We are a courier start-up that flies same-day parcels from small depots to customers' yards. We need a battery-powered hexacopter that carries one carton and travels to the depot in a van.

1. **Parcel.** It carries our corrugated carton, 285 mm wide, 345 mm long and 188 mm high, with 10 kg in it. One person loads it without tools. The carton's maker can glue something to the lid, but its size is fixed.
2. **Take-off mass.** 25 kg at most with the full 10 kg; above that our pilots need another licence.
3. **Flight.** 0.17 h (10 minutes) in the air at full load, landing with a fifth of the charge left. Average draw is 3,300 W at most. Full thrust is at least twice the take-off weight, for gusts.
4. **Battery.** It uses the packs we already charge: 44.4 V, 16 Ah, 150 x 190 x 105 mm, 4.3 kg. They are swapped without tools.
5. **Landing pad.** Nothing sweeps wider than 2.2 m.
6. **Van shelf.** Stowed, it fits 1,050 x 950 x 600 mm. One person stows it without tools, and no piece comes loose.
7. **Ground and weather.** Yards are dusty and often wet. The carton stays at least 20 mm off a flat floor. Light rain must not stop a flight.
8. **Quantity.** 50 aircraft a year. The first five must be with our pilots 16 weeks after the order.
9. **Cost.** Aim for US$9,000 each to build, without the pack. Moulds and forming tools may cost US$15,000 in all.
10. **Maker.** A small machining and sheet-metal shop that buys in its plastic pieces. It has no dust extraction for cutting carbon fibre. Two people do the assembly.

## Design

## What 25 kg leaves, and what the loads are

With 10 kg of goods, 15 kg remains for aircraft, pack and empty carton. The pack takes 4.3 kg of that. My pieces add up to 16.7 kg, so I size everything for 26.7 kg, or 262 N.

- Hover: 262 / 6 = 43.7 N per rotor.
- Full thrust: 108 N per rotor, an estimate at 6,200 rpm.
- Hard landing: 3 g.
- Parcel against its stop: 1.5 g, about 150 N.
- Pack against its stop: 3 g, about 130 N.

## Rotors sized by the pad and the van shelf

Large rotors save power. The 2.2 m pad would allow 654 mm propellers with 119 mm between tips. On the same hinges, though, their pods would stow 966 mm across, so the aircraft would fit the 950 mm shelf only if set askew. I take 584 mm propellers, 703.5 mm from the centre.

| Choice | Taken | What loses, and why |
|---|---|---|
| Stowing | Arms fold sideways by 115° | Folded down on a pivot 29 mm under the arm, a pod would reach 422 − 29 − 375.5 − 38.5 = −21 mm, into the floor |
| Arm lock | Threaded sleeve over two half tubes | A latch that only stops the fold leaves the lift moment to a lug 22 mm high: 40.6 N m / 0.022 m = 1,850 N at its faces |
| Parcel | Two rods with thin panels under the carton | A closed box of 1 mm aluminium has 0.43 m² of wall and weighs 1.2 kg; rods and panels weigh 0.4 kg |
| Hub | Printed nylon with ribs | Milling starts from a 20 kg aluminium block (308 x 288 x 84 mm); a mould this size would use up the tool money |
| Arm tubes | 7075 aluminium | Carbon would save about 0.4 kg over twelve tubes, but this shop can't cut it and would have to buy it cut and drilled |

The carton lies between the legs, with the pack on a tray above it. Either comes out to the rear without the other.

## Motor, bearings and current

At 60 % overall efficiency, hover takes 6 x 43.7^1.5 / √(2 x 1.2 x 0.268) / 0.6 = 3,600 W. That is 81 A from the pack.

| Per rotor | Needed | Available |
|---|---|---|
| Hover torque, about 3,900 rpm | 1.2 N m | 1.6 N m continuous |
| Full-thrust torque, 6,200 rpm | 1.2 x 108 / 43.7 = 3.0 N m | 3.2 N m for 30 s |

The motor drives the propeller directly and is wound for 180 rpm a volt, or 0.053 N m an ampere. I buy the stator and magnet ring and have the base, bell and shaft made. Two 698 bearings carry the shaft. The 108 N of thrust is small beside their static rating of about 900 N.

Each blade pulls about 2,300 N at full speed. It turns on a 9.95 mm steel bush, clamped between yoke and top plate by an M5 bolt. Over the 10 mm root that is 23 MPa of bearing pressure. The eye is worked harder, at about 50 MPa and 20 in hover, and must pass a fatigue test, warm and moist.

## An arm that folds yet carries 40 N m

At the hinge, thrust makes 108 N x 375.5 mm = 40.6 N m. The sleeve, 44 mm outside and 39 mm inside, closes the two half tubes into one. Its section modulus is 3,200 mm³, so it sees 13 MPa. The sleeve only pushes on the hinge block, so the lug and the 8 mm pivot hold the arm on. The lug's neck is the hard-worked place: about 120 MPa at full thrust, where 6061 yields at 240. That is an estimate to be tested.

Fourteen turns draw the sleeve back 28 mm, 1.5 mm clear of the inner half tube. It leaves its thread only after about 16, and even then the pod keeps it on the arm. A clip on each hinge catches the next arm's tube.

The inner tube is 35 x 1 mm. At the first rivet hole outside the hub, 46.6 N m on 721 mm³ gives 65 MPa, or about 195 at the hole's edge. 6061 would have little left there; 7075 yields at about 500. Every flight repeats the load, so hole and lug need a fatigue test too.

## Carton, pack and legs in one stack

The legs splay by 22° to a 470 mm track, and the carton passes between them with about 3 mm a side. Wet card on bare rods could drop the goods, so two folded panels of 1 mm aluminium lie on the rods and carry the carton's bottom, 25 mm off the ground. Under 10 kg and the lid pads' 100 N, with card that carries nothing, the panels sag 1.7 mm, the rods 1.2 and the skids 0.4, which leaves over 21 mm. At 3 g, with the same 100 N, each 18 x 1 mm rod carries 206 N and bends with 16 N m on 215 mm³, or 74 MPa. The panels' bolts cross the rods at mid-height, where this bending hardly strains them.

Two sponge pads press the lid down with about 100 N. A cleat glued on the lid stops against the tray's folded skirt, and a gate turns down behind it. The pack slides in over an 8 mm stop bar, drops in front of it and is strapped.

A carton that has lost its cleat would miss the skirt and could slide out in flight. The panels' front edges are therefore folded up 19 mm, 2 mm ahead of the carton. At the top of this lip 150 N makes 2.9 N m on 29 mm³, or 100 MPa, where 5052 yields at about 190. The full carton's weight holds it down with 17 N m against the 14 that would tip it over the lip.

## Pieces for 50 a year

Moulds go only where the shape needs them: two blade hands at 300 a year each, lamp lenses and rubber skid ends. The canopy needs one forming tool.

| Pieces | Material | Process |
|---|---|---|
| Hub, tees, tray rails, bay stays, stow clips, bay stop, gate, plug holder, phase bushes, mast foot, antenna seat | PA12 | Powder printing |
| Hinges, lock sleeves, pods, motor bases and bells, leg sockets | 6061-T6 | Milling, turning |
| Propeller yokes and plates | 7075-T6 | Milling |
| Motor shafts | Stainless 420 | Turning, hardening, grinding |
| Spacers, blade bushes | Stainless 303 | Turning |
| Arm tubes | 7075-T6 | Sawing, drilling in a jig |
| Legs, skids, rods, mast | 6061-T6 tube | Sawing; legs and rods drilled |
| Tray, bay walls | 5052-H32, 1.5 mm | Laser, bending |
| Parcel floor panels | 5052-H32, 1 mm | Laser, bending |
| Blades | PA6-GF30 | Injection moulding |
| Lenses | PC | Injection moulding |
| Canopy | ASA | Vacuum forming |
| Skid ends | EPDM | Rubber moulding |
| Seal, pads | Foam | Laser |
| Avionics plate | Phenolic laminate | Laser |
| Power board, lamp boards | FR4 | Etching |

Printed clamps have bores of the tube's own size, a slit and lead-ins, so they spring over the tube and grip. Blade roots are cored by a ring groove in each face, to even out the wall for moulding.

Bought in are speed controllers, flight controller, radios, satellite receiver, connectors, bearings and fasteners.

## Leads through a hinge

Two power leads and a throttle lead run inside each arm. Through the hinge they lie in 13 mm conduit that slides in the outer tube, where a loose twist holds the slack. A cable tie behind each hub plug takes the pull of folding. The pack feeds a board in the hub's well with six keyed sockets, one facing each arm.

## Built from the hub outward

1. Fit inserts and power board to the hub; bond in the inner tubes, slide the mast foot onto one, then bond on the hinge roots with the pivots held upright in a jig.
2. Build each motor, pod and outer arm on the bench, then hang it on its pivot.
3. Fit legs, bay stays, rails, tees, skids and rods with slack bolts; bolt on the floor panels, which set the rods' spacing; tighten the pinch bolts, then the cross bolts.
4. Fit tray and bay, then avionics, canopy and propellers; the parcel's gate goes on last.

For service, six screws free the canopy. Three free a pod's cover, which hangs 50 mm down on its leads while the motor is unplugged.

## Check against the brief

| Target | Verdict |
|---|---|
| Carton with 10 kg, no tools | Met for tools. To be tested: the fit of a full carton that bulges, with about 3 mm a side, and the push, estimated at 100 to 200 N |
| 25 kg at take-off | **Missed:** 26.7 kg. Goods are limited to 8.3 kg, less the weight of the changes below, until that weight and 1.7 kg are saved: carbon arm tubes bought cut and drilled, and insulated from the aluminium that they would corrode, give 0.4 kg if their rivets and clamps pass a load test; whether hinges, pods and bay can give the rest is still to be worked out |
| 0.17 h with a fifth left | **Missed at 26.7 kg:** 0.8 x 710 Wh / 3,600 W = 0.16 h. At 25 kg, 0.174 h; to be tested |
| 3,300 W | **Missed at 26.7 kg:** 3,600 W. About 3,260 W at 25 kg, but on an assumed efficiency: to be measured, and more weight must go if the draw is above 3,300 W |
| Thrust twice the weight | 648 / 262 = 2.5 by estimate; to be tested |
| Our pack, swapped without tools | Met: straps and one plug. The bay is 154 x 192 mm, and over the stop bar the pack takes 113 of 115 mm in height |
| 2.2 m swept | Met: 1,991 mm |
| Van shelf, no tools, nothing loose | Met for size and tools, at about 934 x 840 x 519 mm; the clips must be made firmer; their hold in a moving van is to be tested, and so is one person folding the arms in two rounds and lifting 12.1 kg, without pack and carton |
| Carton 20 mm off the floor | Met at rest: over 21 mm, with the sag of panels, rods and skids taken off. A 3 g landing leaves about 18 for a moment; unless the buyer allows that, panels and rods must be stiffer |
| Dust and light rain | To be tested. Hub and pods are covered; motors, pack and carton are open to spray. If pack or card suffers, both need a rain cover, which isn't drawn |
| 50 a year, the first five in 16 weeks | Not shown: lead times and the two assemblers' hours are still to be worked out. The blade moulds probably take longest |
| US$9,000, and US$15,000 of tools | Not costed. Printed, sawn and bent pieces and only five tools serve it, but all need prices before release |

Weak spots, all still open:

- Printed clamps at the loose end of their tolerance may hold only about 100 N, so each is pulled with that force at assembly and changed if it slips.
- The hub's worst notch sees an estimated 36 MPa at full thrust, where the nylon breaks at 48. It needs a proof load at 60 °C, the heat of black nylon parked in the sun, which takes about a third of its strength. A break there drops the aircraft, so the notch must be thickened until it sees at most 48 x 2/3 / 1.5 = 21 MPa, and pass a fatigue test. Where the nylon goes, and how much, is still to be worked out. The model that follows still lacks the thicker notch, the arming key, firmer stow clips and the savings in weight; the first three hold up its release.
- The stow clips let go at about 4 N m, and an arm's weight can make 3.3. A sideways jolt of 1.2 g could thus open them, so they need stiffer fingers or a catch, still to be designed.
- Pulling the battery plug is the only hard isolation. Whoever loads the carton stands among the propellers, so the pilot must disarm them by radio before anyone steps in. Then a tethered pull-out arming key beside the gate, latched so that it can't shake out in flight, must break all six throttle leads, with a start delay once it is back in. Its latch, its mount and the leads' way to it are still to be worked out.

design.py (build123d, millimetres) builds the pieces and their assembly, and ends with product, the parts list, where each made piece names the folder of its shop programs. Its other words: bodies: what moves as one, the first standing still; joins: how the copies of a body hold; joints: a tree, each at 0 in the pose drawn; stops: copies that meet at the end of a range; cables: drawn only; order: each copy with the way it comes from, and how far; show: about six seconds of the product at work; limbs: a latch, tab or flap that bends as part of its piece; carries: the load of its use; yearly: how many are made in a year; spec: the ratings, loads, sizes and flows of such a product; drives: what moves each axis; tools: tool points with their payload; balances: it walks, flies, swims or balances. Part 1 of 4:

FILE: design.py
"""Parcel hexacopter: six folding arms, six direct-drive rotors, a battery bay and a carton between the legs."""
import math

from build123d import *


# ---- Layout. The nose points to -y; arm 1 lies along +x and the arms count anticlockwise.
ARM_Z = 422
ROTOR_R = 703.5
FOLD_R = 328
FOLD_ANGLE = 115
ARM_BEARINGS = (0, 60, 120, 180, 240, 300)
ROTOR_ANGLES = (28, 165, 30, 48, 2, 36)
ROTOR_SENSES = (-1, 1, -1, 1, -1, 1)  # 1 is anticlockwise from above

# ---- Fasteners
CLEAR = {2: 2.4, 3: 3.4, 4: 4.5, 5: 5.5}
CAP_HEAD = {2: (3.8, 1.5), 3: (5.5, 2.5), 4: (7, 3), 5: (8.5, 4)}  # ISO 4762: head, key
BUTTON_HEAD = {3: (5.7, 1.65, 2), 4: (7.6, 2.2, 2.5)}  # ISO 7380: head, height, key
LOCKNUT = {3: (5.5, 2.4, 4), 4: (7, 3.2, 5), 6: (10, 5.2, 7)}  # ISO 10511: flats, hexagon, height
INSERT_LENGTH = {2: 4, 3: 6, 4: 8}
M8_WASHER = (8.4, 16)
DRAG_RING, DRAG_SEAT_D, DRAG_GAP = (6, 2), 10, 1.6  # an O-ring in a recess, squeezed by a fifth, keeps a clip or the gate where it is set
LEAD_IN, EDGE_BREAK = 0.3, 0.6
BLIND_RIVET_D = 4.8  # body diameter
BLIND_RIVET_GRIP = 3.25  # stack that it is drawn set in
BLIND_RIVET_HEAD = 10.1  # head diameter
BLIND_RIVET_RIM = 0.7  # thickness of the head's rim, over the sheet
BLIND_RIVET_CROWN = 2  # height of the head over the sheet
BLIND_RIVET_SINK = 0.0  # depth of the 120 degree countersink, 0 for a dome head
BLIND_RIVET_BULB = 7.0  # diameter of the set blind end
BLIND_RIVET_MANDREL = 2.95  # mandrel diameter

# ---- Hub, about the point where the arms' axes meet
HUB_QUARTER = ((142, 24), (118, 42), (95.4, 81.2), (91.8, 111), (50.2, 135), (36, 142))
HUB_FACE, HUB_NOSE = HUB_QUARTER[0][0], HUB_QUARTER[-1][1]
HUB_TOP, HUB_CHINE, HUB_BOTTOM = 28, -20, -32
HUB_TUCK = 0.93  # the bottom's outline, as a share of the top's
HUB_CORNER, HUB_WALL, HUB_RIM = 8, 3, 8
RIB = 1.8  # ribs and web
RIB_RINGS, RIB_SPREAD = (97, 120), 21
WELL = 68  # half the width across flats
GUSSETS, GUSSET_D, GUSSET_H = ((72, 41), (100, 48)), 20, 11  # they tie each leg's pad to the well's floor and to the outer wall
COLLAR_D, COLLAR_END, COLLAR_RIBS = 46, 154, 20
STUB_SLEEVE_D = 42
STUB_SCREW_X, STUB_BOSS_D, STUB_SPOT_D = 108, 13, 8.5
NOTCH_R, NOTCH_BEARING = 123.2, 30  # the wall between a side arm and its neighbour
PANEL_W, PANEL_H, PANEL_Z = 64, 12, -4
STATUS_LAMP_Z = 14
MAST_LEAD_Y, MAST_LEAD_Z = -33, 19
MAIN_LEAD_Y, MAIN_LEAD_D, GROMMET_HOLE, GROMMET_BORE = 9, 8.5, 12, 9  # the well drains past the main leads

# ---- Canopy: rows of distance along its skin, height, share of the hub's outline, and how far that outline has become a circle
CANOPY_ROWS = ((0, -5, 1.004, 0), (6, 1, 0.998, 0), (12, 7, 0.985, 0), (19, 13, 0.958, 0.04), (27, 18, 0.912, 0.15), (40, 23, 0.825, 0.35),
               (56, 27, 0.713, 0.55), (74, 30, 0.585, 0.7), (97, 32.4, 0.42, 0.8), (130, 34, 0.18, 0.8))
CANOPY_STATIONS = 18
CANOPY_ROUND = 138
CANOPY_SHEET, CANOPY_WALL = 2, 1.75
CROWN_R, CROWN_Z, CROWN_RISE, CROWN_CORNER = 110, 20, 1, 30  # a raised panel, whose creases run from screw to screw
CANOPY_SCREW_R, DIMPLE_Z, DIMPLE_D = 127, 12, 11
GASKET_T, GASKET_SQUEEZE, GASKET_OVER = 6, 2, 2  # closed-cell foam that reaches past the canopy's rim on both sides
CANOPY_Z = HUB_TOP + GASKET_T - GASKET_SQUEEZE

STUB_D, ARM_D, ARM_WALL = 35, 30, 1
TUBE_PLAY = 0.1
# The tubes are bonded into hub, root and knuckle with epoxy, in a jig that holds the pivots upright. Short screws, rivets and pins clock and
# retain them through one wall each, so that nothing crosses the wire way; a tube stops short of its socket's floor, and its holes place it.
BOND_PLAY, END_GAP, CLOCK_HOLE = 0.2, 0.5, 4.1
STUB_START = 74
WIRE_BORE = 25

# ---- Fold hinge; x runs outward from the pivot's station
PIVOT_Y, PIVOT_D, LUG_R, LUG_T = -29, 8, 9, 22
THRUST_T, THRUST_PLAY = 1.6, 0.1
STOP_GAP = 0.15
BLOCK_BACK, BLOCK_FRONT, BLOCK_HALF = -14, 13.5, 20
FORK_Y, FORK_CORNER = -8, 5.5
ROOT_START, ROOT_D, STUB_END = -66, 39.5, -18
ROOT_RIVETS, RIVET_HOLE, ROOT_RIVET_SEAT, ROOT_SPOT_D = (-56, -30), 4.9, 19.4, 12
ROOT_BORE, KNUCKLE_BORE, SEAT_CHAMFER = STUB_D + BOND_PLAY, ARM_D + BOND_PLAY, 0.5
ROOT_EYE, KNUCKLE_EYE, CLIP_HOLE = PIVOT_D + 0.02, PIVOT_D + 0.05, 4.2
SHELL_D, SHELL_START, TONGUE_END = 38.9, 14.5, 40  # the two half tubes under the sleeve
SHELL_END, BARREL_END, KNUCKLE_END = 40.3, 56, 90  # the first two under the sleeve
LUG_INNER, LUG_FILLET = -10.5, 2.5  # the lug holds the arm on: its neck is thickened round the wire way and filleted into the half shell
ORING_X, ORING_BORE, ORING_CORD, ORING_GROOVE = 45, 35.5, 2, 2.8  # squeezed by an eighth; ring and thread run in silicone grease
LOCK_THREAD, LOCK_PITCH, RELIEF_D, RELIEF_W = 36, 2, 33.2, 4
ARM_START, ARM_PIN_X, ARM_PIN_D, ARM_PIN_L, ARM_PIN_Z = 44.5, 51, 4, 6, 13  # the sleeve always covers the two pins
SLEEVE_L, SLEEVE_BORE, SLEEVE_D, SLEEVE_TAIL_D = 60, 39, 44, 40
SLEEVE_DEPTH = 44  # its mouth clamps on the root's block, with room left at the knuckle's shoulder
GRIP_D, GRIP_FROM, GRIP_TO, FLUTES, FLUTE_D, FLUTE_DEPTH = 47.5, 20, 50, 16, 10, 1.4
SLEEVE_TURNS, SLEEVE_OFF_TURNS = 14, 18  # to free the hinge; to leave the thread
CLIP_X, CLIP_Y, CLIP_EYE_R, CLIP_LUG_T = -6, 34, 8, 12
CLIP_SWING, CLIP_BEARING, CLIP_REACH = 137, 172, 55.3
CLIP_W, CLIP_HALF = 15, 12
CLIP_FINGER, CLIP_MOUTH = 15, 24  # it lets go at 4 to 7 N m about the fold, where the arm's whole weight is 3.3
CLIP_FINGER_W, CLIP_FINGER_T = 22, 2.8  # wide fingers give sintered nylon that grip at 1 % strain
CLIP_SEAT, CLIP_TIP_T, CLIP_FLARE = ARM_D - 0.4, 2.2, 3.5  # the fingers still press on the seated tube
CLIP_BEND, CLIP_CROTCH, CLIP_CROTCH_R = ((-18, 0), (-36, 5)), 33, 10
CLIP_SPREAD, CLIP_SEATED = 5.6, 1  # degrees that a finger bends as the tube passes, and once it is in
CLIP_LIP = 8.5  # from the tube's axis to the mouth
CLIP_JAW_HALF = ARM_D / 2 + CLIP_FINGER_T

# ---- Pod, about the point where the rotor's axis meets the arm's
POD_D, POD_TOP, POD_BOTTOM, POD_DECK = 77, 12, -15, 3
POD_ROOM_D, POD_BOSS_D, POD_FILLET = 71, 7, 4.5
NECK_D, NECK_START, NECK_END, NECK_FILLET = 38, -86, -39, 5.5
ARM_END, POD_BORE, POD_PASSAGE_D, POD_PASSAGE_END = -46, ARM_D + 0.15, 20, -32.5  # the lined passage lets an XT60 through
POD_SCREW_X, POD_SCREW_SEAT = -64, 18.5  # its tip stands in the arm tube and keeps the rotor upright
POD_PILOT_PLAY, COVER_PLAY, COVER_TAP, LENS_TAP = 0.05, 0.1, 7, 5.5
EAR_Y, EAR_HALF, EAR_END, EAR_FILLET = 27, 6, -71, 6.5
PINCH_X, PINCH_Y, PINCH_SEAT, PINCH_SPOT_D, SLIT_W, SLIT_END = -79, 22, 4.5, 8, 1.5, -50
LAMP_X, LAMP_PAD_START, LAMP_LEAD_X, LAMP_LEAD_D = -48, -57, -43, 4
COVER_D, COVER_T, COVER_RECESS, COVER_SCREW_R = 74, 3, 2, 33.5
COVER_GROOVES, COVER_GROOVE_W, COVER_GROOVE_DEPTH = (12, 19, 26), 4, 1.5
ESC_D, ESC_NOSE_D, ESC_H, ESC_FACE, ESC_SIDE, ESC_NOTCH_Y = 58, 49, 18, -23, 21, -12
BUSH_L, BUSH_PLAY, PHASE_HOLE_D, PHASE_BUSH_BORE = 10, 0.1, 15.5, 9.9
PHASE_PLUG_D, PHASE_PLUG_L, PHASE_NOSE_D, PHASE_NOSE_L, PHASE_PLUG_Y, PHASE_LOOP_R = 15, 10, 12, 7, -20.5, 27.4
LAMP_PLUG, LAMP_PLUG_DEPTH, LAMP_PLUG_Y, ESC_SOCKET_Z = (7, 5.8, 4.5), 4, 11, 8.5  # JST PH
LENS_L, LENS_W, LENS_FLANGE, LENS_H, LENS_WALL, LENS_SCREW_Y = 38, 18, 2, 10, 1.6, 16
LENS_DOME = (16.5, 27)
LAMP_BOARD = (12, 22, 1)

# ---- Motor 6215, 24 slots and 28 poles; z rises from its seat
MOTOR_D, MOTOR_H = 70, 32
BASE_LIFT, BASE_T = 3, 5.5  # the vented flange stands clear of the pod's deck: air comes in and rain runs out all round
BASE_HUB_D, BASE_HUB_Z, BASE_PILOT_D, BASE_PILOT_L = 42.5, 7, 24, 2
MOTOR_PCD, BASE_VENT_R, BASE_VENT_D = 36, 27.5, 12
STATOR_D, STATOR_BORE, STATOR_Z, STATOR_H, STATOR_SHOULDER_D, SLOTS = 62, 26, 10, 15, 30, 24
COIL_FROM, COIL_TO, COIL_W, COIL_END = 22, 29, 5, 2.5
BEARING_D, BEARING_W, BEARING_Z, BEARING_SHOULDER_D = 19, 6, (3, 19), 17  # two 698
INNER_RING_D, BEARING_SEAT = 11.5, BEARING_D + 0.02  # the outer rings are bonded with retaining compound for 175 C
PRELOAD_WAVE, PRELOAD_GAP = (8.2, 14, 0.15), 0.6  # 1.08 high when free; between bell and upper inner ring, out of the thrust's path
RING_BORE, RING_FROM, RING_TO, POLES, MAGNET_T, MAGNET_W, AIR_GAP = 67, 6.5, 30.5, 28, 2, 5.6, 0.4
RING_PRESS = 0.06  # the aluminium spigot lies inside the steel ring, so heat tightens it
BELL_LIP_Z, BELL_ROOM_D, BELL_ROOF, BELL_HUB_D = STATOR_Z + STATOR_H + PRELOAD_GAP, 63, 29.5, 27
BELL_VENT_R, BELL_VENT_W, BELL_VENT_ARC = 23, 8, 26
SHAFT_D, SHAFT_PRESS, SHAFT_PLAY, SHAFT_HEAD_D, SHAFT_HEAD_H, SHAFT_TAP = 8, 0.03, 0.01, 12, 3, 10  # the inner rings slide on it
SPACER_D, SPACER_BORE, SPACER_T = 11, 4.2, 1.5  # screwed to the shaft's end, it carries the thrust into the lower bearing

# ---- Propeller, 23 x 8.8 inch
PROP_D, PROP_PITCH, PROP_PCD = 584, 224, 20
BLADE_PIVOT, BLADE_ROOT_R, BLADE_ROOT_T, BLADE_FLAT, BLADE_NECK = 29, 15, 10, 10, 18  # 50 MPa at the eye at full speed, 20 in hover
BLADE_WEB, BLADE_GROOVE = 4.5, (8.8, 10.6)  # a ring groove in each face cores the root out to an even wall
BLADE_SWING = 90
BLADE_GATE_FLAT = 0.6  # the gate is trimmed on a flat behind the eye, so that its stub clears the yoke's block
BLADE_BUSH_D, BLADE_EYE, BLADE_BOLT_HOLE = 9.95, 10.15, 5.1  # the bush takes the blade's pull, 2300 N at full speed
BLADE_WASHER, BLADE_WASHER_T, BLADE_SHIM = (10.5, 20), 1, (10, 16, 0.5)  # nylon over the blade, steel under it
BLADE_WAVE, WAVE_GAP = (10.2, 16, 0.2), 0.8  # 1.23 high when free; its 30 N give the blade its friction
YOKE_T, YOKE_R, YOKE_END_R, YOKE_PLATE_T, YOKE_COUNTERBORE = 6, 15, 11, 4, 2.5
YOKE_PLATE_HOLE, YOKE_COUNTERBORE_D, BLADE_SPOT_D, BLADE_SPOT = 8, 6, 10, 1.5
BLADE_BUSH_L = WAVE_GAP + BLADE_SHIM[2] + BLADE_ROOT_T + BLADE_WASHER_T
YOKE_H = YOKE_T + BLADE_BUSH_L
BLADE_TIP = PROP_D / 2 - BLADE_PIVOT
# from the pivot: leading edge, trailing edge, thickness, height of the edges, share of the full pitch, camber
BLADE_ROWS = ((11, 12.6, -12.6, 4.3, 3.8, 0, 0), (18, 12.6, -12.8, 4.3, 3.7, 0, 0), (32, 13, -16, 4.4, 2.4, 0.3, 0.3), (50, 16, -29, 4.4, 1.1, 0.85, 1.2),
              (72, 18, -35, 4.2, 1, 1, 2), (110, 17, -32, 3.9, 1, 1, 2), (160, 14, -26, 3.3, 1, 1, 1.6), (210, 11, -20, 2.6, 1, 1, 1.1),
              (245, 8, -16, 2.1, 1, 1, 0.7), (BLADE_TIP, 0, -13, 1.5, 1, 1, 0.3))
BLADE_STATIONS, BLADE_CONING = 33, 1

# ---- Landing gear
TRACK, SKID_L, SKID_D, SKID_Z, GEAR_WALL = 470, 500, 20, 15, 1
CAP_D, CAP_L, CAP_END, CAP_GRIP, CAP_CHAMFER = 30, 56, 4, 1.2, 2.5
LEG_D, LEG_Y, LEG_SPLAY, ROD_Y = 18, 62, 22, 123
LEG_REACH = 403  # along the leg, from the skid to the hub's pad
PRINT_PLAY = 0.3
TEE_D, TEE_L, TEE_BRANCH_D, TEE_H, TEE_SEAT, TEE_WEB = 27, 42, 25, 47, 12, 10
TEE_PINCH, TEE_PIN_Z, TEE_PIN_SEAT = (16.5, 18), 37, 12
SOCKET_FLANGE_D, SOCKET_FLANGE_T, SOCKET_D, SOCKET_L, SOCKET_PCD = 44, 4, 23, 38, 34
SOCKET_FLOOR, SOCKET_PIN_Z, SOCKET_PILOT_D, SOCKET_PILOT_L = 6, 26, 12, 2

SHEET, BEND_R = 1.5, 1.5
TRAY_Z, TRAY_HALF, TRAY_WAIST, TRAY_WAIST_Y, TRAY_L, TRAY_LIP, TRAY_SKIRT = 240, 138, 132, -96, 290, 26, 25
TRAY_SKIRT_HALF, TRAY_SKIRT_Y = 106, 136
TRAY_BOLT_X, TRAY_BOLTS = 118, (-84, 0, 84)
TRAY_SLOT, TRAY_SLOT_PITCH = (34, 10), (18, 44)
RAIL_AT, RAIL_RING_D, RAIL_RING_L, RAIL_PINCH, RAIL_EAR = 234, 26, 20, 17, 10
LEDGE_FROM, LEDGE_TO, LEDGE_T, LEDGE_L = 111, 146, 6, 186
CAGE_X, CAGE_Y, CAGE_H, CAGE_RAIL, CAGE_BAR, CAGE_FOOT, CAGE_FLANGE = 85, 100, 108, 63.5, 7, 40, 16
CAGE_POST, CAGE_BOLT_Y, CAGE_BOLTS = 28, -92.5, (20, 92)
STAY_AT, STAY_RING_L, STAY_BOLT_Y, STAY_PAD_T = 313, 16, 17, 4
BATTERY, BATTERY_Y, BAY_PLAY = (150, 190, 105), -5.5, 1
STRAP_Y, STRAP_W, STRAP_T = 50, 20, 1.5
CARTON = (285, 345, 188)
# The carton goes in from the rear. The cleat on its lid stops at the tray's skirt, and the gate is turned down behind it.
CLEAT = (180, 27, 15)  # five plies of board, glued on by the carton's maker
CARTON_CREASES = (((-45, -130), (45, -160)), ((-120, 112), (-36, 33)), ((-115, 90), (-75, 65)))
PAD_X, PAD_W, PAD_L, PAD_H, PAD_RAMP = 88, 20, 110, 37, (30, 12)  # EPDM sponge, 35 kPa when squeezed by a quarter: 100 N hold the carton on its floor
STOP_FROM, STOP_TO = BATTERY_Y + BATTERY[1] / 2 + BAY_PLAY, CARTON[1] / 2 + BAY_PLAY  # the bay's stop, from the pack to the gate
STOP_H, STOP_BAR, STOP_TONGUE_W, STOP_BOLT_SEAT, STOP_BOLTS = 8, (162, 16), 30, 5.5, ((-74, 99), (74, 99), (0, 133))
GATE_T, GATE_W, GATE_REACH, GATE_CORNER, GATE_HOLE, GATE_NUT_WALL = 7, 50, 39, 5, 4.3, 10
# The parcel's floor: two panels on the rods, with stiffening edges, a lip ahead of the carton and a bolted tab at each end
FLOOR_T, FLOOR_W, FLOOR_X, FLOOR_EDGE, FLOOR_EDGE_HALF = 1, 134, 68, 11, 112
FLOOR_FRONT, FLOOR_LIP, FLOOR_REAR, FLOOR_DROP, FLOOR_TAB, FLOOR_TAB_DROP = 175, 20, 170, 8, 36, 14
CARTON_Z = SKID_Z + LEG_D / 2 + FLOOR_T
DECK_Z = TRAY_Z + SHEET

# ---- Electrics
POWER_BOARD, POWER_BOARD_T, POWER_BOARD_CORNER, POWER_BOARD_SCREW_R = 47, 2, 6, 47
MAIN_LEAD_HOLE, XT60_PIN_HOLE, XT60_SIGNAL_PIN = 6, 2.7, 3.65
XT60_W, XT60_H, XT60_PINS_R, XT60_BACK, XT60_MOUTH, XT60_DEPTH, XT60_GRIP, XT60_POLES = 15.5, 8.2, 31, 2.2, 16.4, 8, 10, 7.2  # AMASS XT60
XT60_SHROUD, PLUG_GRIP = 0.8, 0.02
POWER_BOARD_Z = -XT60_H / 2 - POWER_BOARD_T
PLUG_BACK = XT60_PINS_R + XT60_MOUTH + XT60_GRIP
ARM_LEAD_D, THROTTLE_D, THROTTLE_Z = 4.5, 2, 2.8
TIE_W, TIE_T, TIE_HEAD, TIE_X = 2.5, 1, (4.7, 5, 3.6), PLUG_BACK + 2.6
SADDLE_W, SADDLE_FROM, SADDLE_TOP, SADDLE_EYE_Z = 6, 55, -4.6, -9
AVIONICS = (160, 180, 2)
AVIONICS_SCREWS, AVIONICS_SLOT_Y = (148, 86), 52
CONTROLLER, CONTROLLER_PAD = (46, 73, 17), (40, 64, 3)
RECEIVER, MODEM, REGULATOR = (26, 48, 12), (30, 56, 13), (46, 22, 12)
RADIO_X, REGULATOR_Y = 54, 77
MAIN_PLUG, MAIN_PLUG_Z, MAIN_PLUG_FLANGE, MAIN_PLUG_SCREW_Y = (22, 32, 13), -55, (3, 50, 15), 20.5
MAIN_PLUG_SHROUD, MAIN_PLUG_KEY = 1.5, 3  # two cut corners let the battery's plug in one way round only
HOLDER_X, HOLDER_T, HOLDER_SCREW_X, HOLDER_SCREW_Y = 62, 7, 46, 21
WHIP_OFFSET, WHIP_Z, WHIP_STALK, WHIP_L, WHIP_D = 13, 10, 42, 110, 9
HEADER_X = 19  # the board's throttle header and, opposite, the regulator's feed
MAST_X, MAST_D, MAST_FROM, MAST_TO = 205, 8, 20, 76
SEAT_H, SEAT_SOCKET, GNSS_D, GNSS_H = 18, 12, 56, 15
GNSS_Z = MAST_TO - SEAT_SOCKET + SEAT_H

UP = (Align.CENTER, Align.CENTER, Align.MIN)
DOWN = (Align.CENTER, Align.CENTER, Align.MAX)
CUT = Mode.SUBTRACT


def polar(radius, degrees, centre=(0, 0)):
    return centre[0] + radius * math.cos(math.radians(degrees)), centre[1] + radius * math.sin(math.radians(degrees))


def half_section(points, plane=Plane.XZ):
    """The face that a round piece is revolved from: (radius, z), or (x, radius) on Plane.XY."""
    with BuildSketch(plane) as section:
        Polygon(*points, align=None)
    return section.sketch


def wrapped(circles):
    """The outline that a band takes round circles (x, y, radius), listed anticlockwise; radius 0 is a corner."""
    spans = []
    for (x0, y0, r0), (x1, y1, r1) in zip(circles, circles[1:] + circles[:1]):
        normal = math.degrees(math.atan2(y1 - y0, x1 - x0) - math.acos((r0 - r1) / math.hypot(x1 - x0, y1 - y0)))
        spans.append((polar(r0, normal, (x0, y0)), polar(r1, normal, (x1, y1)), normal))
    with BuildSketch() as outline:
        with BuildLine():
            for (x, y, r), before, span in zip(circles, spans[-1:] + spans, spans):
                if r:
                    ThreePointArc(before[1], polar(r, before[2] + (span[2] - before[2]) % 360 / 2, (x, y)), span[0])
                Line(span[0], span[1])
        make_face()
    return outline.sketch


def smooth_row(rows, x):
    """The row of a table at x, its first column, on smooth curves through the given rows."""
    rates = [[(v - u) / (b[0] - a[0]) for u, v in zip(a, b)] for a, b in zip(rows, rows[1:])]
    slopes = [rates[0], *[[2 * p * q / (p + q) if p * q > 0 else 0 for p, q in zip(a, b)] for a, b in zip(rates, rates[1:])], rates[-1]]
    k = max(i for i, row in enumerate(rows[:-1]) if row[0] <= x)
    span = rows[k + 1][0] - rows[k][0]
    t = (x - rows[k][0]) / span
    return [(1 + 2 * t) * (1 - t) ** 2 * a + t * (1 - t) ** 2 * span * p + t * t * (3 - 2 * t) * b + t * t * (t - 1) * span * q
            for a, b, p, q in zip(rows[k], rows[k + 1], slopes[k], slopes[k + 1])]


def bent_strip(points, plane, sheet=SHEET):
    """The section of bent sheet along its middle line."""
    with BuildSketch(plane) as section:
        with BuildLine():
            FilletPolyline(*points, radius=BEND_R + sheet / 2)
        trace(line_width=sheet)
    return section.sketch


# ---------------------------------------------------------------- where things stand
ARMS = [Rot(0, 0, bearing) * Pos(0, 0, ARM_Z) for bearing in ARM_BEARINGS]
HUB = ARMS[0]
HINGES = [arm * Pos(FOLD_R, 0, 0) for arm in ARMS]
PODS = [arm * Pos(ROTOR_R, 0, 0) for arm in ARMS]
MOTORS = [pod * Pos(0, 0, POD_TOP) for pod in PODS]
ROTORS = [motor * Rot(0, 0, angle - bearing) for motor, angle, bearing in zip(MOTORS, ROTOR_ANGLES, ARM_BEARINGS)]
YOKES = [rotor * Pos(0, 0, MOTOR_H) for rotor in ROTORS]
BLADES = [yoke * Rot(0, 0, turn) * Pos(BLADE_PIVOT, 0, YOKE_H - BLADE_WASHER_T - BLADE_ROOT_T / 2) for yoke in YOKES for turn in (0, 180)]
BLADE_SEATS = [yoke * Pos(x, 0, YOKE_T) for yoke in YOKES for x in (BLADE_PIVOT, -BLADE_PIVOT)]
OVER = Rot(180, 0, 0)
FACES = [Rot(0, 0, 0), OVER]
ALONG_X, ALONG_Y = Rot(0, 90, 0), Rot(-90, 0, 0)
POD_LAMPS = [pod * Pos(LAMP_X, 0, -NECK_D / 2) * OVER for pod in PODS]
STATUS_LAMP = Pos(0, -HUB_NOSE, STATUS_LAMP_Z) * Rot(90, 0, 0) * Rot(0, 0, 90)
LAMPS = [*POD_LAMPS, HUB * STATUS_LAMP]
SIDES = [Rot(0, 0, 0), Rot(0, 0, 180)]
LEG_FOOT = Pos(TRACK / 2, 0, SKID_Z) * Rot(0, -LEG_SPLAY, 0)
LEGS = [side * Pos(0, y, 0) * LEG_FOOT for side in SIDES for y in (-LEG_Y, LEG_Y)]
LEG_PADS = [leg * Pos(0, 0, LEG_REACH) * OVER for leg in LEGS]
TEES = [*LEGS, *[side * Pos(TRACK / 2, y, SKID_Z) * Rot(0, -90, 0) for side in SIDES for y in (-ROD_Y, ROD_Y)]]
RAIL_X, _, RAIL_Z = (LEG_FOOT * Pos(0, 0, RAIL_AT)).position
STAY_X, _, STAY_Z = (LEG_FOOT * Pos(0, 0, STAY_AT)).position
RAILS = [side * Pos(RAIL_X, 0, RAIL_Z) for side in SIDES]
STAYS = [side * Pos(STAY_X, y, STAY_Z) for side in SIDES for y in (-LEG_Y, LEG_Y)]
LEAN = Rot(0, -LEG_SPLAY, 0)
WHIPS = [side * Rot(0, 0, hand * NOTCH_BEARING) * Pos(NOTCH_R, hand * WHIP_OFFSET, WHIP_Z) for side in SIDES for hand in (-1, 1)]
SOCKET_SCREWS = [polar(SOCKET_PCD / 2, angle) for angle in (45, 135, 225, 315)]
MOTOR_SCREWS = [polar(MOTOR_PCD / 2, angle) for angle in (45, 135, 225, 315)]
PROP_SCREWS = [polar(PROP_PCD / 2, angle) for angle in (45, 135, 225, 315)]
COVER_SCREWS = [polar(COVER_SCREW_R, angle) for angle in (0, 120, 240)]
BASE_VENTS = [polar(BASE_VENT_R, angle) for angle in range(30, 390, 60)]
PHASE_HOLE = BASE_VENTS[1]
CANOPY_SCREWS = [polar(CANOPY_SCREW_R, bearing) for bearing in ARM_BEARINGS]
BOARD_SCREWS = [polar(POWER_BOARD_SCREW_R, bearing + 30) for bearing in ARM_BEARINGS]
PLATE_SCREWS = [(x * AVIONICS_SCREWS[0] / 2, y * AVIONICS_SCREWS[1] / 2) for x in (-1, 1) for y in (-1, 1)]
CANOPY_POST_Z = CANOPY_Z + DIMPLE_Z - CANOPY_WALL
AVIONICS_Z = HUB_TOP + AVIONICS[2]
HUB_INSERTS = [*[Pos(x, y, CANOPY_POST_Z) for x, y in CANOPY_SCREWS], *[Pos(x, y, POWER_BOARD_Z) for x, y in BOARD_SCREWS],
               *[Pos(x, y, HUB_TOP) for x, y in PLATE_SCREWS], *[Pos(HOLDER_SCREW_X, y, HUB_BOTTOM) * OVER for y in (-HOLDER_SCREW_Y, HOLDER_SCREW_Y)]]
LEG_INSERTS = [pad * Pos(x, y, 0) for pad in LEG_PADS for x, y in SOCKET_SCREWS]
STUB_INSERTS = [Pos(STUB_SCREW_X, 0, 0) * face * Pos(0, 0, HUB_TOP) for face in FACES]
PHASE_SOCKET, LAMP_SOCKET = Pos(0, PHASE_PLUG_Y, ESC_SOCKET_Z), Pos(ESC_FACE, LAMP_PLUG_Y, ESC_SOCKET_Z) * Rot(0, 0, 180)
LENS_SCREWS = [Pos(0, y, 0) for y in (-LENS_SCREW_Y, LENS_SCREW_Y)]
FLANGE_SCREWS = [Pos(HOLDER_X, y, MAIN_PLUG_Z) * ALONG_X for y in (-MAIN_PLUG_SCREW_Y, MAIN_PLUG_SCREW_Y)]


# ---------------------------------------------------------------- hub and canopy
def hub_corners(share=1.0):
    half = [*[(x, -y) for x, y in reversed(HUB_QUARTER)], *HUB_QUARTER]
    return [(side * share * x, side * share * y) for side in (1, -1) for x, y in half]


def hub_outline(share=1.0, inset=0.0, z=0.0):
    with BuildSketch(Plane.XY.offset(z)) as outline:
        Polygon(*hub_corners(share), align=None)
        if inset:
            offset(amount=-inset, kind=Kind.INTERSECTION)
        fillet(outline.vertices(), max(HUB_CORNER * share - inset, 2))
    return outline.sketch


def hub_cells(share, inset, z):
    """The open cells between the hub's ribs."""
    with BuildSketch(Plane.XY.offset(z)) as cells:
        add(hub_outline(share, inset))
        RegularPolygon(WELL + HUB_WALL, 6, major_radius=False, rotation=30, mode=CUT)
        for ring in RIB_RINGS:
            with PolarLocations(ring, 6):
                Rectangle(RIB, (2 * ring + RIB) * math.tan(math.radians(30)), mode=CUT)
        with PolarLocations(HUB_FACE, 12):
            Rectangle(2 * (HUB_FACE - WELL), RIB, mode=CUT)
        for y in (-RIB_SPREAD, RIB_SPREAD):
            with Locations(*[Rot(0, 0, bearing) * Pos(HUB_FACE, y) for bearing in ARM_BEARINGS]):
                Rectangle(2 * (HUB_FACE - WELL), RIB, mode=CUT)
    return [cell for cell in cells.sketch.faces() if cell.area > 60 and cell.center().X > 0 and cell.center().Y > 0]


def stub_sleeve():
    """What the hub has round one stub tube."""
    with BuildPart() as sleeve:
        with BuildSketch(Plane.YZ.offset(WELL + 1)):
            Circle(STUB_SLEEVE_D / 2)
        extrude(amount=HUB_FACE - WELL - 2)
        with BuildSketch(Plane.YZ.offset(HUB_FACE - HUB_RIM)):
            Circle(COLLAR_D / 2)
        extrude(amount=COLLAR_END - HUB_FACE + HUB_RIM)
        chamfer(sleeve.edges().group_by(Axis.X)[-1], 2)
        with BuildSketch(Plane.YZ.offset(HUB_FACE + 2)):
            with PolarLocations(COLLAR_D / 2, COLLAR_RIBS):
                Rectangle(2, 2.5)
        extrude(amount=COLLAR_END - HUB_FACE, mode=CUT)
        with Locations((STUB_SCREW_X, 0, HUB_BOTTOM)):
            Cylinder(STUB_BOSS_D / 2, HUB_TOP - HUB_BOTTOM, align=UP)
        with Locations((CANOPY_SCREW_R, 0, STUB_D / 2)):
            Cylinder(4.5, CANOPY_POST_Z - STUB_D / 2, align=UP)
    return sleeve.part


def arm_bores():
    """The seat of one stub tube, with its lead-in, wire passage and the insert holes of its two screws."""
    seat = (STUB_D + PRINT_PLAY) / 2
    with BuildPart() as bores:
        revolve(half_section([(WELL - 2, 0), (COLLAR_END, 0), (COLLAR_END, seat + 1), (COLLAR_END - 1, seat), (STUB_START, seat),
                              (STUB_START, WIRE_BORE / 2), (WELL - 2, WIRE_BORE / 2)], Plane.XY), Axis.X)
        with Locations(*STUB_INSERTS):
            Cylinder(2.5, HUB_TOP - WIRE_BORE / 2, align=DOWN)
        with Locations(STUB_INSERTS[1]):
            Cylinder(STUB_SPOT_D / 2, HUB_RIM, align=UP)
    return bores.part


HUB_PADS = [HUB.inverse() * pad for pad in LEG_PADS]
HUB_FLOOR = HUB_BOTTOM + HUB_WALL
TURNS = [Rot(0, 0, bearing) for bearing in ARM_BEARINGS]


def hub_pockets():
    """The cells above and below the middle web, in the quarter between +x and +y; sleeves, pads and bosses stand in them."""
    with BuildPart() as pockets:
        extrude(hub_cells(1, HUB_WALL, RIB / 2), HUB_TOP - HUB_WALL - RIB / 2, dir=(0, 0, 1))
        extrude(hub_cells(1, HUB_RIM, RIB / 2), HUB_TOP, dir=(0, 0, 1))
        extrude(hub_cells(1, HUB_WALL, -RIB / 2), -HUB_CHINE - 2, dir=(0, 0, -1))
        extrude(hub_cells(HUB_TUCK, HUB_WALL, -RIB / 2), -HUB_BOTTOM, dir=(0, 0, -1))
        with Locations(WHIPS[1] * Pos(-HUB_WALL, 0, 0)):  # room for the antenna's nut
            Box(20, 17, 2 * WHIP_Z - RIB - 1, align=(Align.MAX, Align.CENTER, Align.CENTER))
            with Locations((-HUB_RIM + 2, 0, 0)):
                Box(14, 17, HUB_TOP, align=(Align.MAX, Align.CENTER, Align.MIN))
        with Locations(*[turn * Pos(RIB_RINGS[1], side * (RIB_SPREAD + 7), z) for turn, side in zip(TURNS, (1, -1)) for z in (-8, 8)]):  # the corner cells drain through the rib
            Cylinder(3, 3 * RIB, rotation=(0, 90, 0))
        with Locations(*TURNS[:2]):
            add(stub_sleeve(), mode=CUT)
        with Locations(HUB_PADS[1]):
            Cylinder(SOCKET_FLANGE_D / 2 + 1, 13, align=DOWN, mode=CUT)
        with Locations(*[(x, y, HUB_BOTTOM) for x, y in GUSSETS]):
            Cylinder(GUSSET_D / 2, 2 * GUSSET_H, mode=CUT)
        with Locations((*PLATE_SCREWS[-1], 0)):
            Cylinder(4.5, HUB_TOP + 1, align=UP, mode=CUT)
        with Locations((LENS_SCREW_Y, HUB_NOSE, STATUS_LAMP_Z)):
            Cylinder(4, 2 * HUB_RIM, rotation=(90, 0, 0), mode=CUT)
    return pockets.part


def hub_quarter():
    with BuildPart() as quarter:
        extrude(hub_outline(z=HUB_CHINE), HUB_TOP - HUB_CHINE)
        loft([hub_outline(HUB_TUCK, z=HUB_BOTTOM), hub_outline(z=HUB_CHINE)], ruled=True)
        with Locations(*TURNS[:2]):
            add(stub_sleeve())
            add(arm_bores(), mode=CUT)
        with Locations(HUB_PADS[1]):  # sloping pad for the leg socket
            Cylinder(SOCKET_FLANGE_D / 2 + 1, 13, align=DOWN)
            Cylinder(SOCKET_FLANGE_D / 2 + 1.5, 30, align=UP, mode=CUT)
            Cylinder((SOCKET_PILOT_D + PRINT_PLAY) / 2, SOCKET_PILOT_L + 1, align=DOWN, mode=CUT)
            with Locations(*SOCKET_SCREWS):
                Cylinder(2.5, INSERT_LENGTH[4] + 2, align=DOWN, mode=CUT)
        with BuildSketch(Plane.XY.offset(HUB_FLOOR)):
            RegularPolygon(WELL, 6, major_radius=False, rotation=30)
        extrude(amount=HUB_TOP - HUB_FLOOR, mode=CUT)
        with Locations(*[(x, y, HUB_FLOOR) for x, y in BOARD_SCREWS[:2]]):
            Cylinder(4, POWER_BOARD_Z - HUB_FLOOR, align=UP)
        with Locations(*[turn * Pos(SADDLE_FROM, 0, HUB_FLOOR) for turn in TURNS[:2]]):  # a saddle behind each arm's plug, with an eye for its cable tie
            Box(WELL - SADDLE_FROM, SADDLE_W, SADDLE_TOP - HUB_FLOOR, align=(Align.MIN, Align.CENTER, Align.MIN))
        with Locations(*[turn * Pos(TIE_X, 0, SADDLE_EYE_Z) for turn in TURNS[:2]]):
            Box(TIE_W + 1, 2 * SADDLE_W, TIE_T + 1, align=DOWN, mode=CUT)
        with Locations(HUB_INSERTS[-1]):  # boss for the plug holder
            Cylinder(5, 10, align=DOWN)
        with Locations((0, MAIN_LEAD_Y, HUB_FLOOR)):
            Cylinder(GROMMET_HOLE / 2, 2 * HUB_WALL, mode=CUT)
        with Locations(WHIPS[1]):  # SMA bulkhead
            Cylinder(3.2, 4 * HUB_WALL, rotation=(0, 90, 0), mode=CUT)
        with Locations(*HUB_INSERTS[:-2]):
            Cylinder(2, INSERT_LENGTH[3] + 2, align=DOWN, mode=CUT)
        Box(2 * COLLAR_END, 2 * COLLAR_END, COLLAR_END, align=(Align.MIN, Align.MIN, Align.CENTER), mode=Mode.INTERSECT)
        add(hub_pockets(), mode=CUT)
    return quarter.part


def make_hub():
    quarter = hub_quarter()
    with BuildPart() as hub:
        with Locations(*SIDES):
            add([quarter, quarter.mirror(Plane.XZ)], clean=False)
        add(hub_fittings(), mode=CUT)
    return hub.part


def hub_fittings():
    """Name panel, insert holes for the status lamp and the plug holder, and ways for two leads."""
    with BuildPart() as holes:
        with BuildSketch(Plane.XZ.offset(HUB_NOSE)):
            with Locations((0, PANEL_Z)):
                RectangleRounded(PANEL_W, PANEL_H, 2)
        extrude(amount=-0.8)
        with Locations(*[STATUS_LAMP * screw for screw in LENS_SCREWS]):
            Cylinder(1.5, INSERT_LENGTH[2] + 2, align=DOWN)
        with Locations(*HUB_INSERTS[-2:]):
            Cylinder(2, INSERT_LENGTH[3] + 2, align=DOWN)
        with Locations(STATUS_LAMP * Pos(LAMP_LEAD_X - LAMP_X, 0, 0)):
            Cylinder(LAMP_LEAD_D / 2, HUB_NOSE - RIB_RINGS[1], align=DOWN)
        with Locations((HUB_FACE - 10, MAST_LEAD_Y, MAST_LEAD_Z)):
            Cylinder(2.5, 28, rotation=(0, 90, 0))
    return holes.part


def canopy_reach(bearing):
    """How far the canopy's rim lies from the centre: the hub's outline, with its corners eased."""
    corners, reaches = hub_corners(), []
    for ray in (polar(1, bearing + step) for step in (-3, -1.5, 0, 1.5, 3)):
        for (x0, y0), (x1, y1) in zip(corners, corners[1:] + corners[:1]):
            if x0 * ray[1] - y0 * ray[0] >= 0 > x1 * ray[1] - y1 * ray[0]:
                reaches.append((x0 * y1 - y0 * x1) / (ray[0] * (y1 - y0) - ray[1] * (x1 - x0)))
    return sum(reaches) / len(reaches)


def canopy_body(wall=0.0):
    """The canopy as a solid that runs on below its rim; with a wall, the room under it."""
    rim, sections = [(canopy_reach(bearing), bearing) for bearing in range(30, 390, 5)], []
    for k in range(CANOPY_STATIONS):
        along, z, share, roundness = smooth_row(CANOPY_ROWS, CANOPY_ROWS[-1][0] * k / (CANOPY_STATIONS - 1))
        _, next_z, next_share, _ = smooth_row(CANOPY_ROWS, along + 0.5)
        slope = math.atan2(next_z - z, (share - next_share) * CANOPY_ROUND)
        points = [Vector(*polar(share * (reach + roundness * (CANOPY_ROUND - reach)) - wall * math.sin(slope), bearing), z - wall * math.cos(slope)) for reach, bearing in rim]
        sections.append(Face(Wire([Edge.make_spline(points, periodic=True, parameters=list(range(len(points) + 1)))])))
    with BuildPart() as dome:
        loft(sections)
    with BuildPart() as body:
        with BuildSketch(Plane.XY.offset(CROWN_Z - math.sqrt(2) * wall)) as crown:
            RegularPolygon(CROWN_R, 6)
            fillet(crown.vertices(), CROWN_CORNER)
        extrude(amount=20, taper=45)
        add(Pos(0, 0, CROWN_RISE) * dome.part, mode=Mode.INTERSECT)
        add(dome.part)
        with BuildSketch(Plane.XY.offset(DIMPLE_Z - wall)):  # a scallop for each screw, open toward the rim
            with PolarLocations(CANOPY_SCREW_R + 10, 6):
                SlotCenterToCenter(20, DIMPLE_D + wall)
        extrude(amount=20, taper=-35, mode=CUT)
    return body.part


def make_canopy():
    with BuildPart() as canopy:
        add(canopy_body())
        add(canopy_body(CANOPY_WALL), mode=CUT)
        split(bisect_by=Plane.XY)
        with Locations(*[(x, y, DIMPLE_Z) for x, y in CANOPY_SCREWS]):
            Cylinder(CLEAR[3] / 2, 4 * CANOPY_WALL, mode=CUT)
    return canopy.part


def make_canopy_gasket():
    with BuildPart() as gasket:
        extrude(hub_outline(inset=-GASKET_OVER), GASKET_T)
        extrude(hub_outline(inset=HUB_RIM), GASKET_T, mode=CUT)
    return gasket.part


# ---------------------------------------------------------------- arms
STUB_FROM, ARM_FROM = STUB_START + END_GAP, FOLD_R + ARM_START + END_GAP
STUB_L = FOLD_R + STUB_END - END_GAP - STUB_FROM
STUB_HOLES = [(STUB_SCREW_X - STUB_FROM, CLOCK_HOLE), *[(FOLD_R + x - STUB_FROM, RIVET_HOLE) for x in ROOT_RIVETS]]
ARM_L = ROTOR_R + ARM_END - END_GAP - ARM_FROM
ARM_HOLES = [(x - ARM_FROM, CLOCK_HOLE) for x in (FOLD_R + ARM_PIN_X, ROTOR_R + POD_SCREW_X)]
FORK_HALF = LUG_T / 2 + THRUST_T + THRUST_PLAY
FORK_BACK = -LUG_R - STOP_GAP
LUG_FRONT = SHELL_START - LUG_FILLET
CLIP_RING_Z = CLIP_LUG_T / 2 + PRINT_PLAY - DRAG_GAP


def drilled_tube(diameter, wall, length, holes=()):
    """A tube along x, with holes (station, diameter) across it along z."""
    with BuildPart() as tube:
        with BuildSketch(Plane.YZ):
            Circle(diameter / 2)
            Circle(diameter / 2 - wall, mode=CUT)
        extrude(amount=length)
        for x, hole in holes:
            with Locations((x, 0, 0)):
                Cylinder(hole / 2, 2 * diameter, mode=CUT)
    return tube.part


def make_stub_tube():
    return drilled_tube(STUB_D, ARM_WALL, STUB_L, STUB_HOLES)


def make_arm_tube():
    return drilled_tube(ARM_D, ARM_WALL, ARM_L, ARM_HOLES)


def root_plan():
    """The hinge block from above: fork on one side; on the other the clip's lug, whose two flats stop the clip."""
    normal = 180 - CLIP_SWING
    x, y = polar(CLIP_EYE_R, normal, (CLIP_X, CLIP_Y))
    shoulder = y - (BLOCK_FRONT - x) / math.tan(math.radians(normal))
    edge = PIVOT_Y - LUG_R
    return wrapped([(BLOCK_BACK + 3, edge + 3, 3), (BLOCK_FRONT - LUG_R, PIVOT_Y, LUG_R), (BLOCK_FRONT, shoulder, 0), (CLIP_X, CLIP_Y, CLIP_EYE_R)])


def tongue_section():
    with BuildSketch(Plane.YZ.offset(BLOCK_FRONT)) as tongue:
        Circle(SHELL_D / 2)
        Circle(WIRE_BORE / 2, mode=CUT)
        Rectangle(SHELL_D, SHELL_D, align=(Align.MAX, Align.CENTER), mode=CUT)
    return tongue.sketch


def fork_section():
    with BuildSketch(Plane.YZ.offset(FORK_BACK)) as fork:
        with Locations((FORK_Y - 25, 0)):
            RectangleRounded(50, 2 * FORK_HALF, FORK_CORNER)
    return fork.sketch


def lead_in(diameter, width=SEAT_CHAMFER):
    """What a chamfer takes from the mouth of a hole at z = 0."""
    with BuildPart() as cone:
        Cone(diameter / 2 - width, diameter / 2 + width, 2 * width, align=DOWN)
    return cone.part


def tube_seat(mouth, bore, floor, passage, end):
    """The half section of a socket that opens toward -x, with a narrower passage beyond its floor."""
    return half_section([(mouth, 0), (end, 0), (end, passage / 2), (floor, passage / 2), (floor, bore / 2),
                         (mouth + SEAT_CHAMFER, bore / 2), (mouth, bore / 2 + SEAT_CHAMFER)], Plane.XY)


def make_hinge_root():
    with BuildPart() as root:
        extrude(root_plan(), BLOCK_HALF, both=True)
        with Locations((0, BLOCK_HALF, CLIP_LUG_T / 2), (0, BLOCK_HALF, -CLIP_LUG_T / 2 - BLOCK_HALF)):
            Box(60, 30, BLOCK_HALF, align=(Align.CENTER, Align.MIN, Align.MIN), mode=CUT)
        with BuildSketch(Plane.YZ.offset(BLOCK_BACK)):
            Circle(ROOT_D / 2)
        extrude(amount=ROOT_START - BLOCK_BACK)
        extrude(tongue_section(), TONGUE_END - BLOCK_FRONT, dir=(1, 0, 0))
        extrude(fork_section(), BLOCK_FRONT - FORK_BACK, dir=(1, 0, 0), mode=CUT)
        extrude(Pos(BLOCK_FRONT - FORK_BACK - SEAT_CHAMFER, 0, 0) * fork_section(), SEAT_CHAMFER, dir=(1, 0, 0), taper=-45, mode=CUT)
        revolve(tube_seat(ROOT_START, ROOT_BORE, STUB_END, WIRE_BORE, BLOCK_FRONT), Axis.X, mode=CUT)
        with Locations((0, PIVOT_Y, 0)):
            Cylinder(ROOT_EYE / 2, 2 * BLOCK_HALF, mode=CUT)
            with Locations((0, 0, BLOCK_HALF)):
                add(lead_in(ROOT_EYE), mode=CUT)
        with Locations((CLIP_X, CLIP_Y, 0)):
            Cylinder(CLIP_HOLE / 2, CLIP_LUG_T, mode=CUT)
            with Locations((0, 0, CLIP_RING_Z)):
                Cylinder(DRAG_SEAT_D / 2, DRAG_GAP, align=UP, mode=CUT)
        for x in ROOT_RIVETS:
            with Locations((x, 0, 0)):
                Cylinder(RIVET_HOLE / 2, ROOT_D, mode=CUT)
            with Locations((x, 0, ROOT_RIVET_SEAT + 2), (x, 0, -ROOT_RIVET_SEAT - 2)):
                Cylinder(ROOT_SPOT_D / 2, 4, mode=CUT)
    return root.part


def lug_plan():
    """The knuckle's lug; its heel meets the back of the fork when the arm is folded."""
    normal = 180 + FOLD_ANGLE
    heel = polar(LUG_R, normal + 90, polar(LUG_R, normal, (0, PIVOT_Y)))
    return wrapped([(0, PIVOT_Y, LUG_R), (*heel, 0), (LUG_FRONT, PIVOT_Y, 0), (LUG_FRONT, LUG_INNER, 0), (LUG_R / 2, LUG_INNER, 0)])


KNUCKLE_OUTSIDE = [(KNUCKLE_END, LOCK_THREAD / 2 - 1.4), (KNUCKLE_END - 1.4, LOCK_THREAD / 2), (BARREL_END, LOCK_THREAD / 2),
                   (BARREL_END, SHELL_D / 2 - 0.4), (BARREL_END - 0.7, SHELL_D / 2), (SHELL_START, SHELL_D / 2)]
KNUCKLE_INSIDE = [(KNUCKLE_END, KNUCKLE_BORE / 2 + SEAT_CHAMFER), (KNUCKLE_END - SEAT_CHAMFER, KNUCKLE_BORE / 2), (ARM_START, KNUCKLE_BORE / 2),
                  (ARM_START, ARM_D / 2 - ARM_WALL), (ARM_START - 3, WIRE_BORE / 2)]  # a cone leads the conduit out of the tube

KNUCKLE_GROOVES = [(BARREL_END, RELIEF_W, RELIEF_D), (ORING_X - ORING_GROOVE / 2, ORING_GROOVE, ORING_BORE)]


def make_hinge_knuckle():
    with BuildPart() as knuckle:
        revolve(half_section([*KNUCKLE_OUTSIDE, (SHELL_START, WIRE_BORE / 2), *reversed(KNUCKLE_INSIDE)], Plane.XY), Axis.X)
        with BuildSketch():  # the lug's neck, with its fillet
            with Locations((LUG_FRONT, WIRE_BORE / 2)):
                Rectangle(LUG_FILLET, (SHELL_D - WIRE_BORE) / 2 + LUG_FILLET, align=Align.MIN)
            with Locations((SHELL_START, SHELL_D / 2 + LUG_FILLET)):
                Circle(LUG_FILLET, mode=CUT)
        revolve(axis=Axis.X)
        for x, width, diameter in KNUCKLE_GROOVES:
            with BuildSketch(Plane.YZ.offset(x)):
                Circle(SHELL_D)
                Circle(diameter / 2, mode=CUT)
            extrude(amount=width, mode=CUT)
        with Locations((SHELL_END, 0, 0)):
            Box(SHELL_END, SHELL_D, 2 * SHELL_D, align=(Align.MAX, Align.MIN, Align.CENTER), mode=CUT)
        with BuildSketch(Plane.YZ.offset(SHELL_START)):  # the half shell stops short of the root's block, except at the lug
            Circle(SHELL_D)
            with Locations((LUG_INNER, 0)):
                Rectangle(SHELL_D, LUG_T, align=(Align.MAX, Align.CENTER), mode=CUT)
        extrude(amount=LUG_FRONT - SHELL_START, mode=CUT)
        extrude(lug_plan(), LUG_T / 2, both=True)
        with Locations(ALONG_X):
            Cylinder(WIRE_BORE / 2, SHELL_START, align=UP, mode=CUT)
        with Locations((0, PIVOT_Y, 0)):
            Cylinder(KNUCKLE_EYE / 2, LUG_T, mode=CUT)
            with Locations((0, 0, LUG_T / 2)):
                add(lead_in(KNUCKLE_EYE), mode=CUT)
        with Locations((ARM_PIN_X, 0, 0)):
            Cylinder(ARM_PIN_D / 2, 2 * SHELL_D, mode=CUT)
    return knuckle.part


SLEEVE_OUTSIDE = [(SLEEVE_D / 2 - 0.5, 0), (SLEEVE_D / 2, 0.5), (SLEEVE_D / 2, GRIP_FROM - 3), (GRIP_D / 2, GRIP_FROM), (GRIP_D / 2, GRIP_TO), (SLEEVE_TAIL_D / 2, SLEEVE_L)]
SLEEVE_INSIDE = [(SLEEVE_BORE / 2 + 0.6, 0), (SLEEVE_BORE / 2, 1), (SLEEVE_BORE / 2, SLEEVE_DEPTH), (LOCK_THREAD / 2, SLEEVE_DEPTH)]
FLUTE_R = GRIP_D / 2 - FLUTE_DEPTH + FLUTE_D / 2


def make_lock_sleeve():
    with BuildPart() as sleeve:
        revolve(half_section([*SLEEVE_OUTSIDE, (LOCK_THREAD / 2, SLEEVE_L), *reversed(SLEEVE_INSIDE)]), Axis.Z)
        with PolarLocations(FLUTE_R, FLUTES):
            Cylinder(FLUTE_D / 2, SLEEVE_L, align=UP, mode=CUT)
    return sleeve.part


def make_stow_clip():
    """Swung out, its two fingers snap over the next arm's tube."""
    upright = Plane(origin=(0, 0, 0), x_dir=(*polar(1, CLIP_BEARING), 0), z_dir=(*polar(1, CLIP_BEARING - 90), 0))
    tip = CLIP_REACH + CLIP_FINGER
    with BuildPart() as clip:
        with BuildSketch():
            with BuildLine():
                FilletPolyline((0, 0), *CLIP_BEND, polar(tip + 2, CLIP_BEARING), radius=25)
            trace(line_width=CLIP_W)
            Circle(CLIP_EYE_R)
            SlotArc(Edge.make_line(polar(CLIP_CROTCH - 6, CLIP_BEARING), polar(tip, CLIP_BEARING)), CLIP_FINGER_W)
        extrude(amount=CLIP_JAW_HALF, both=True)
        with BuildSketch(upright):
            back, lip = CLIP_SEAT / 2 + CLIP_FINGER_T, CLIP_MOUTH / 2
            flank = [(-12, CLIP_HALF), (16, CLIP_HALF), (CLIP_CROTCH, CLIP_CROTCH_R + CLIP_FINGER_T), (CLIP_REACH - 2, back), (CLIP_REACH + 2, back), (CLIP_REACH + CLIP_LIP, lip + CLIP_FINGER_T),
                     (tip, lip + CLIP_FLARE + CLIP_TIP_T), (tip, lip + CLIP_FLARE), (CLIP_REACH + CLIP_LIP, lip), (CLIP_REACH - CLIP_LIP, lip), (CLIP_CROTCH, CLIP_CROTCH_R)]
            Polygon(*[(x, -z) for x, z in flank], *reversed(flank), align=None)
            with Locations((CLIP_REACH, 0)):
                Circle(CLIP_SEAT / 2, mode=CUT)
            with Locations((CLIP_CROTCH, 0)):
                Circle(CLIP_CROTCH_R, mode=CUT)
        extrude(amount=30, both=True, mode=Mode.INTERSECT)
        with BuildSketch(Plane.XZ):  # the fork's lead-in rides over the lug and its O-ring
            depth, gap = CLIP_EYE_R + STOP_GAP, (CLIP_LUG_T + PRINT_PLAY) / 2
            cheek = [(-depth, gap), (depth - 2, gap), (depth, gap + 1)]
            with Locations((0, PRINT_PLAY / 2)):
                Polygon(*[(x, -z) for x, z in cheek], *reversed(cheek), align=None)
        extrude(amount=CLIP_W, both=True, mode=CUT)
        Cylinder(2.15, 2 * CLIP_HALF, mode=CUT)
    return clip.part


# ---------------------------------------------------------------- pod
def neck_section(lamp_pad=False):
    """The neck seen along the arm: a ring with an ear on each side, and further on a flat for the lamp."""
    r = NECK_D / 2
    keel = [(-r, -r, 0), (r, -r, 0)] if lamp_pad else [(0, 0, r)]
    return wrapped([(EAR_Y, -EAR_HALF, 0), (EAR_Y, EAR_HALF, 0), (0, 0, r), (-EAR_Y, EAR_HALF, 0), (-EAR_Y, -EAR_HALF, 0), *keel])


def pod_room():
    with BuildSketch() as room:
        Circle(POD_ROOM_D / 2)
        with Locations(*COVER_SCREWS):
            Circle(POD_BOSS_D / 2, mode=CUT)
        fillet(room.vertices().filter_by(lambda v: min(math.dist((v.X, v.Y), screw) for screw in COVER_SCREWS) < POD_BOSS_D / 2 + 0.1
                                         and math.hypot(v.X, v.Y) > POD_ROOM_D / 2 - 0.1), POD_FILLET)
    return room.sketch


def ear_reliefs():
    """What is taken from the neck's sides, so that the ears stand only at the clamp screws."""
    with BuildSketch() as reliefs:
        with Locations((EAR_END + 25, NECK_D / 2 + 15), (EAR_END + 25, -NECK_D / 2 - 15)):
            RectangleRounded(50, 30, EAR_FILLET)
    return reliefs.sketch


def can_plan():
    with BuildSketch() as can:
        Circle(POD_D / 2)
        Rectangle(-NECK_END, NECK_D, align=(Align.MAX, Align.CENTER))
        fillet(can.vertices().filter_by(lambda v: NECK_END + 1 < v.X < 0), NECK_FILLET)
    return can.sketch


def make_pod_housing():
    with BuildPart() as pod:
        extrude(Plane.YZ.offset(NECK_START) * neck_section(), LAMP_PAD_START - NECK_START, dir=(1, 0, 0))
        extrude(Plane.YZ.offset(LAMP_PAD_START) * neck_section(True), NECK_END - LAMP_PAD_START, dir=(1, 0, 0))
        extrude(ear_reliefs(), NECK_D, both=True, mode=CUT)
        extrude(Plane.XY.offset(POD_BOTTOM) * can_plan(), POD_TOP - POD_BOTTOM, dir=(0, 0, 1))
        extrude(Plane.XY.offset(POD_BOTTOM) * pod_room(), POD_TOP - POD_DECK - POD_BOTTOM, dir=(0, 0, 1), mode=CUT)
        with Locations((0, 0, POD_BOTTOM)):
            Cylinder((COVER_D + COVER_PLAY) / 2, COVER_RECESS, align=UP, mode=CUT)
        revolve(tube_seat(NECK_START, POD_BORE, ARM_END, POD_PASSAGE_D, POD_PASSAGE_END), Axis.X, mode=CUT)
        with Locations(Pos(POD_PASSAGE_END, 0, 0) * ALONG_X):  # the drill's point
            Cone(POD_PASSAGE_D / 2, 0, POD_PASSAGE_D / 2 * math.tan(math.radians(20)), align=UP, mode=CUT)
        with Locations((SLIT_END, 0, 0)):
            Box(40, 3 * EAR_Y, SLIT_W, align=(Align.MAX, Align.CENTER, Align.CENTER), mode=CUT)
        for y in (-PINCH_Y, PINCH_Y):
            with Locations((PINCH_X, y, 0)):
                Cylinder(CLEAR[4] / 2, NECK_D, align=UP, mode=CUT)
                Cylinder(2, NECK_D, align=DOWN, mode=CUT)
            with Locations((PINCH_X, y, PINCH_SEAT)):
                Cylinder(PINCH_SPOT_D / 2, NECK_D, align=UP, mode=CUT)
        with Locations((POD_SCREW_X, 0, POD_SCREW_SEAT)):
            Cylinder(2, POD_SCREW_SEAT, align=DOWN, mode=CUT)
            Cylinder(PINCH_SPOT_D / 2, NECK_D, align=UP, mode=CUT)
        # motor seat: pilot, four M4 on a 36 mm circle, and a hole that passes the motor's plug
        with BuildSketch(Plane.XY.offset(POD_TOP)):
            Circle((BASE_PILOT_D + POD_PILOT_PLAY) / 2)
            with Locations(*MOTOR_SCREWS):
                Circle(CLEAR[4] / 2)
            with Locations(PHASE_HOLE):
                Circle(PHASE_HOLE_D / 2)
        extrude(amount=-POD_DECK, mode=CUT)
        with Locations((0, 0, POD_TOP)):
            add(lead_in(BASE_PILOT_D + POD_PILOT_PLAY, LEAD_IN), mode=CUT)
        with Locations(Pos(0, 0, POD_BOTTOM) * OVER):
            add(lead_in(COVER_D + COVER_PLAY, LEAD_IN), mode=CUT)
        with Locations(*[(x, y, POD_BOTTOM + COVER_RECESS) for x, y in COVER_SCREWS]):
            Cylinder(1.5, COVER_TAP, align=UP, mode=CUT)
        with Locations(*[(LAMP_X, y, -NECK_D / 2) for y in (-LENS_SCREW_Y, LENS_SCREW_Y)]):
            Cylinder(1, LENS_TAP, align=UP, mode=CUT)
        with Locations((LAMP_LEAD_X, 0, 0)):
            Cylinder(LAMP_LEAD_D / 2, NECK_D, align=DOWN, mode=CUT)
    return pod.part
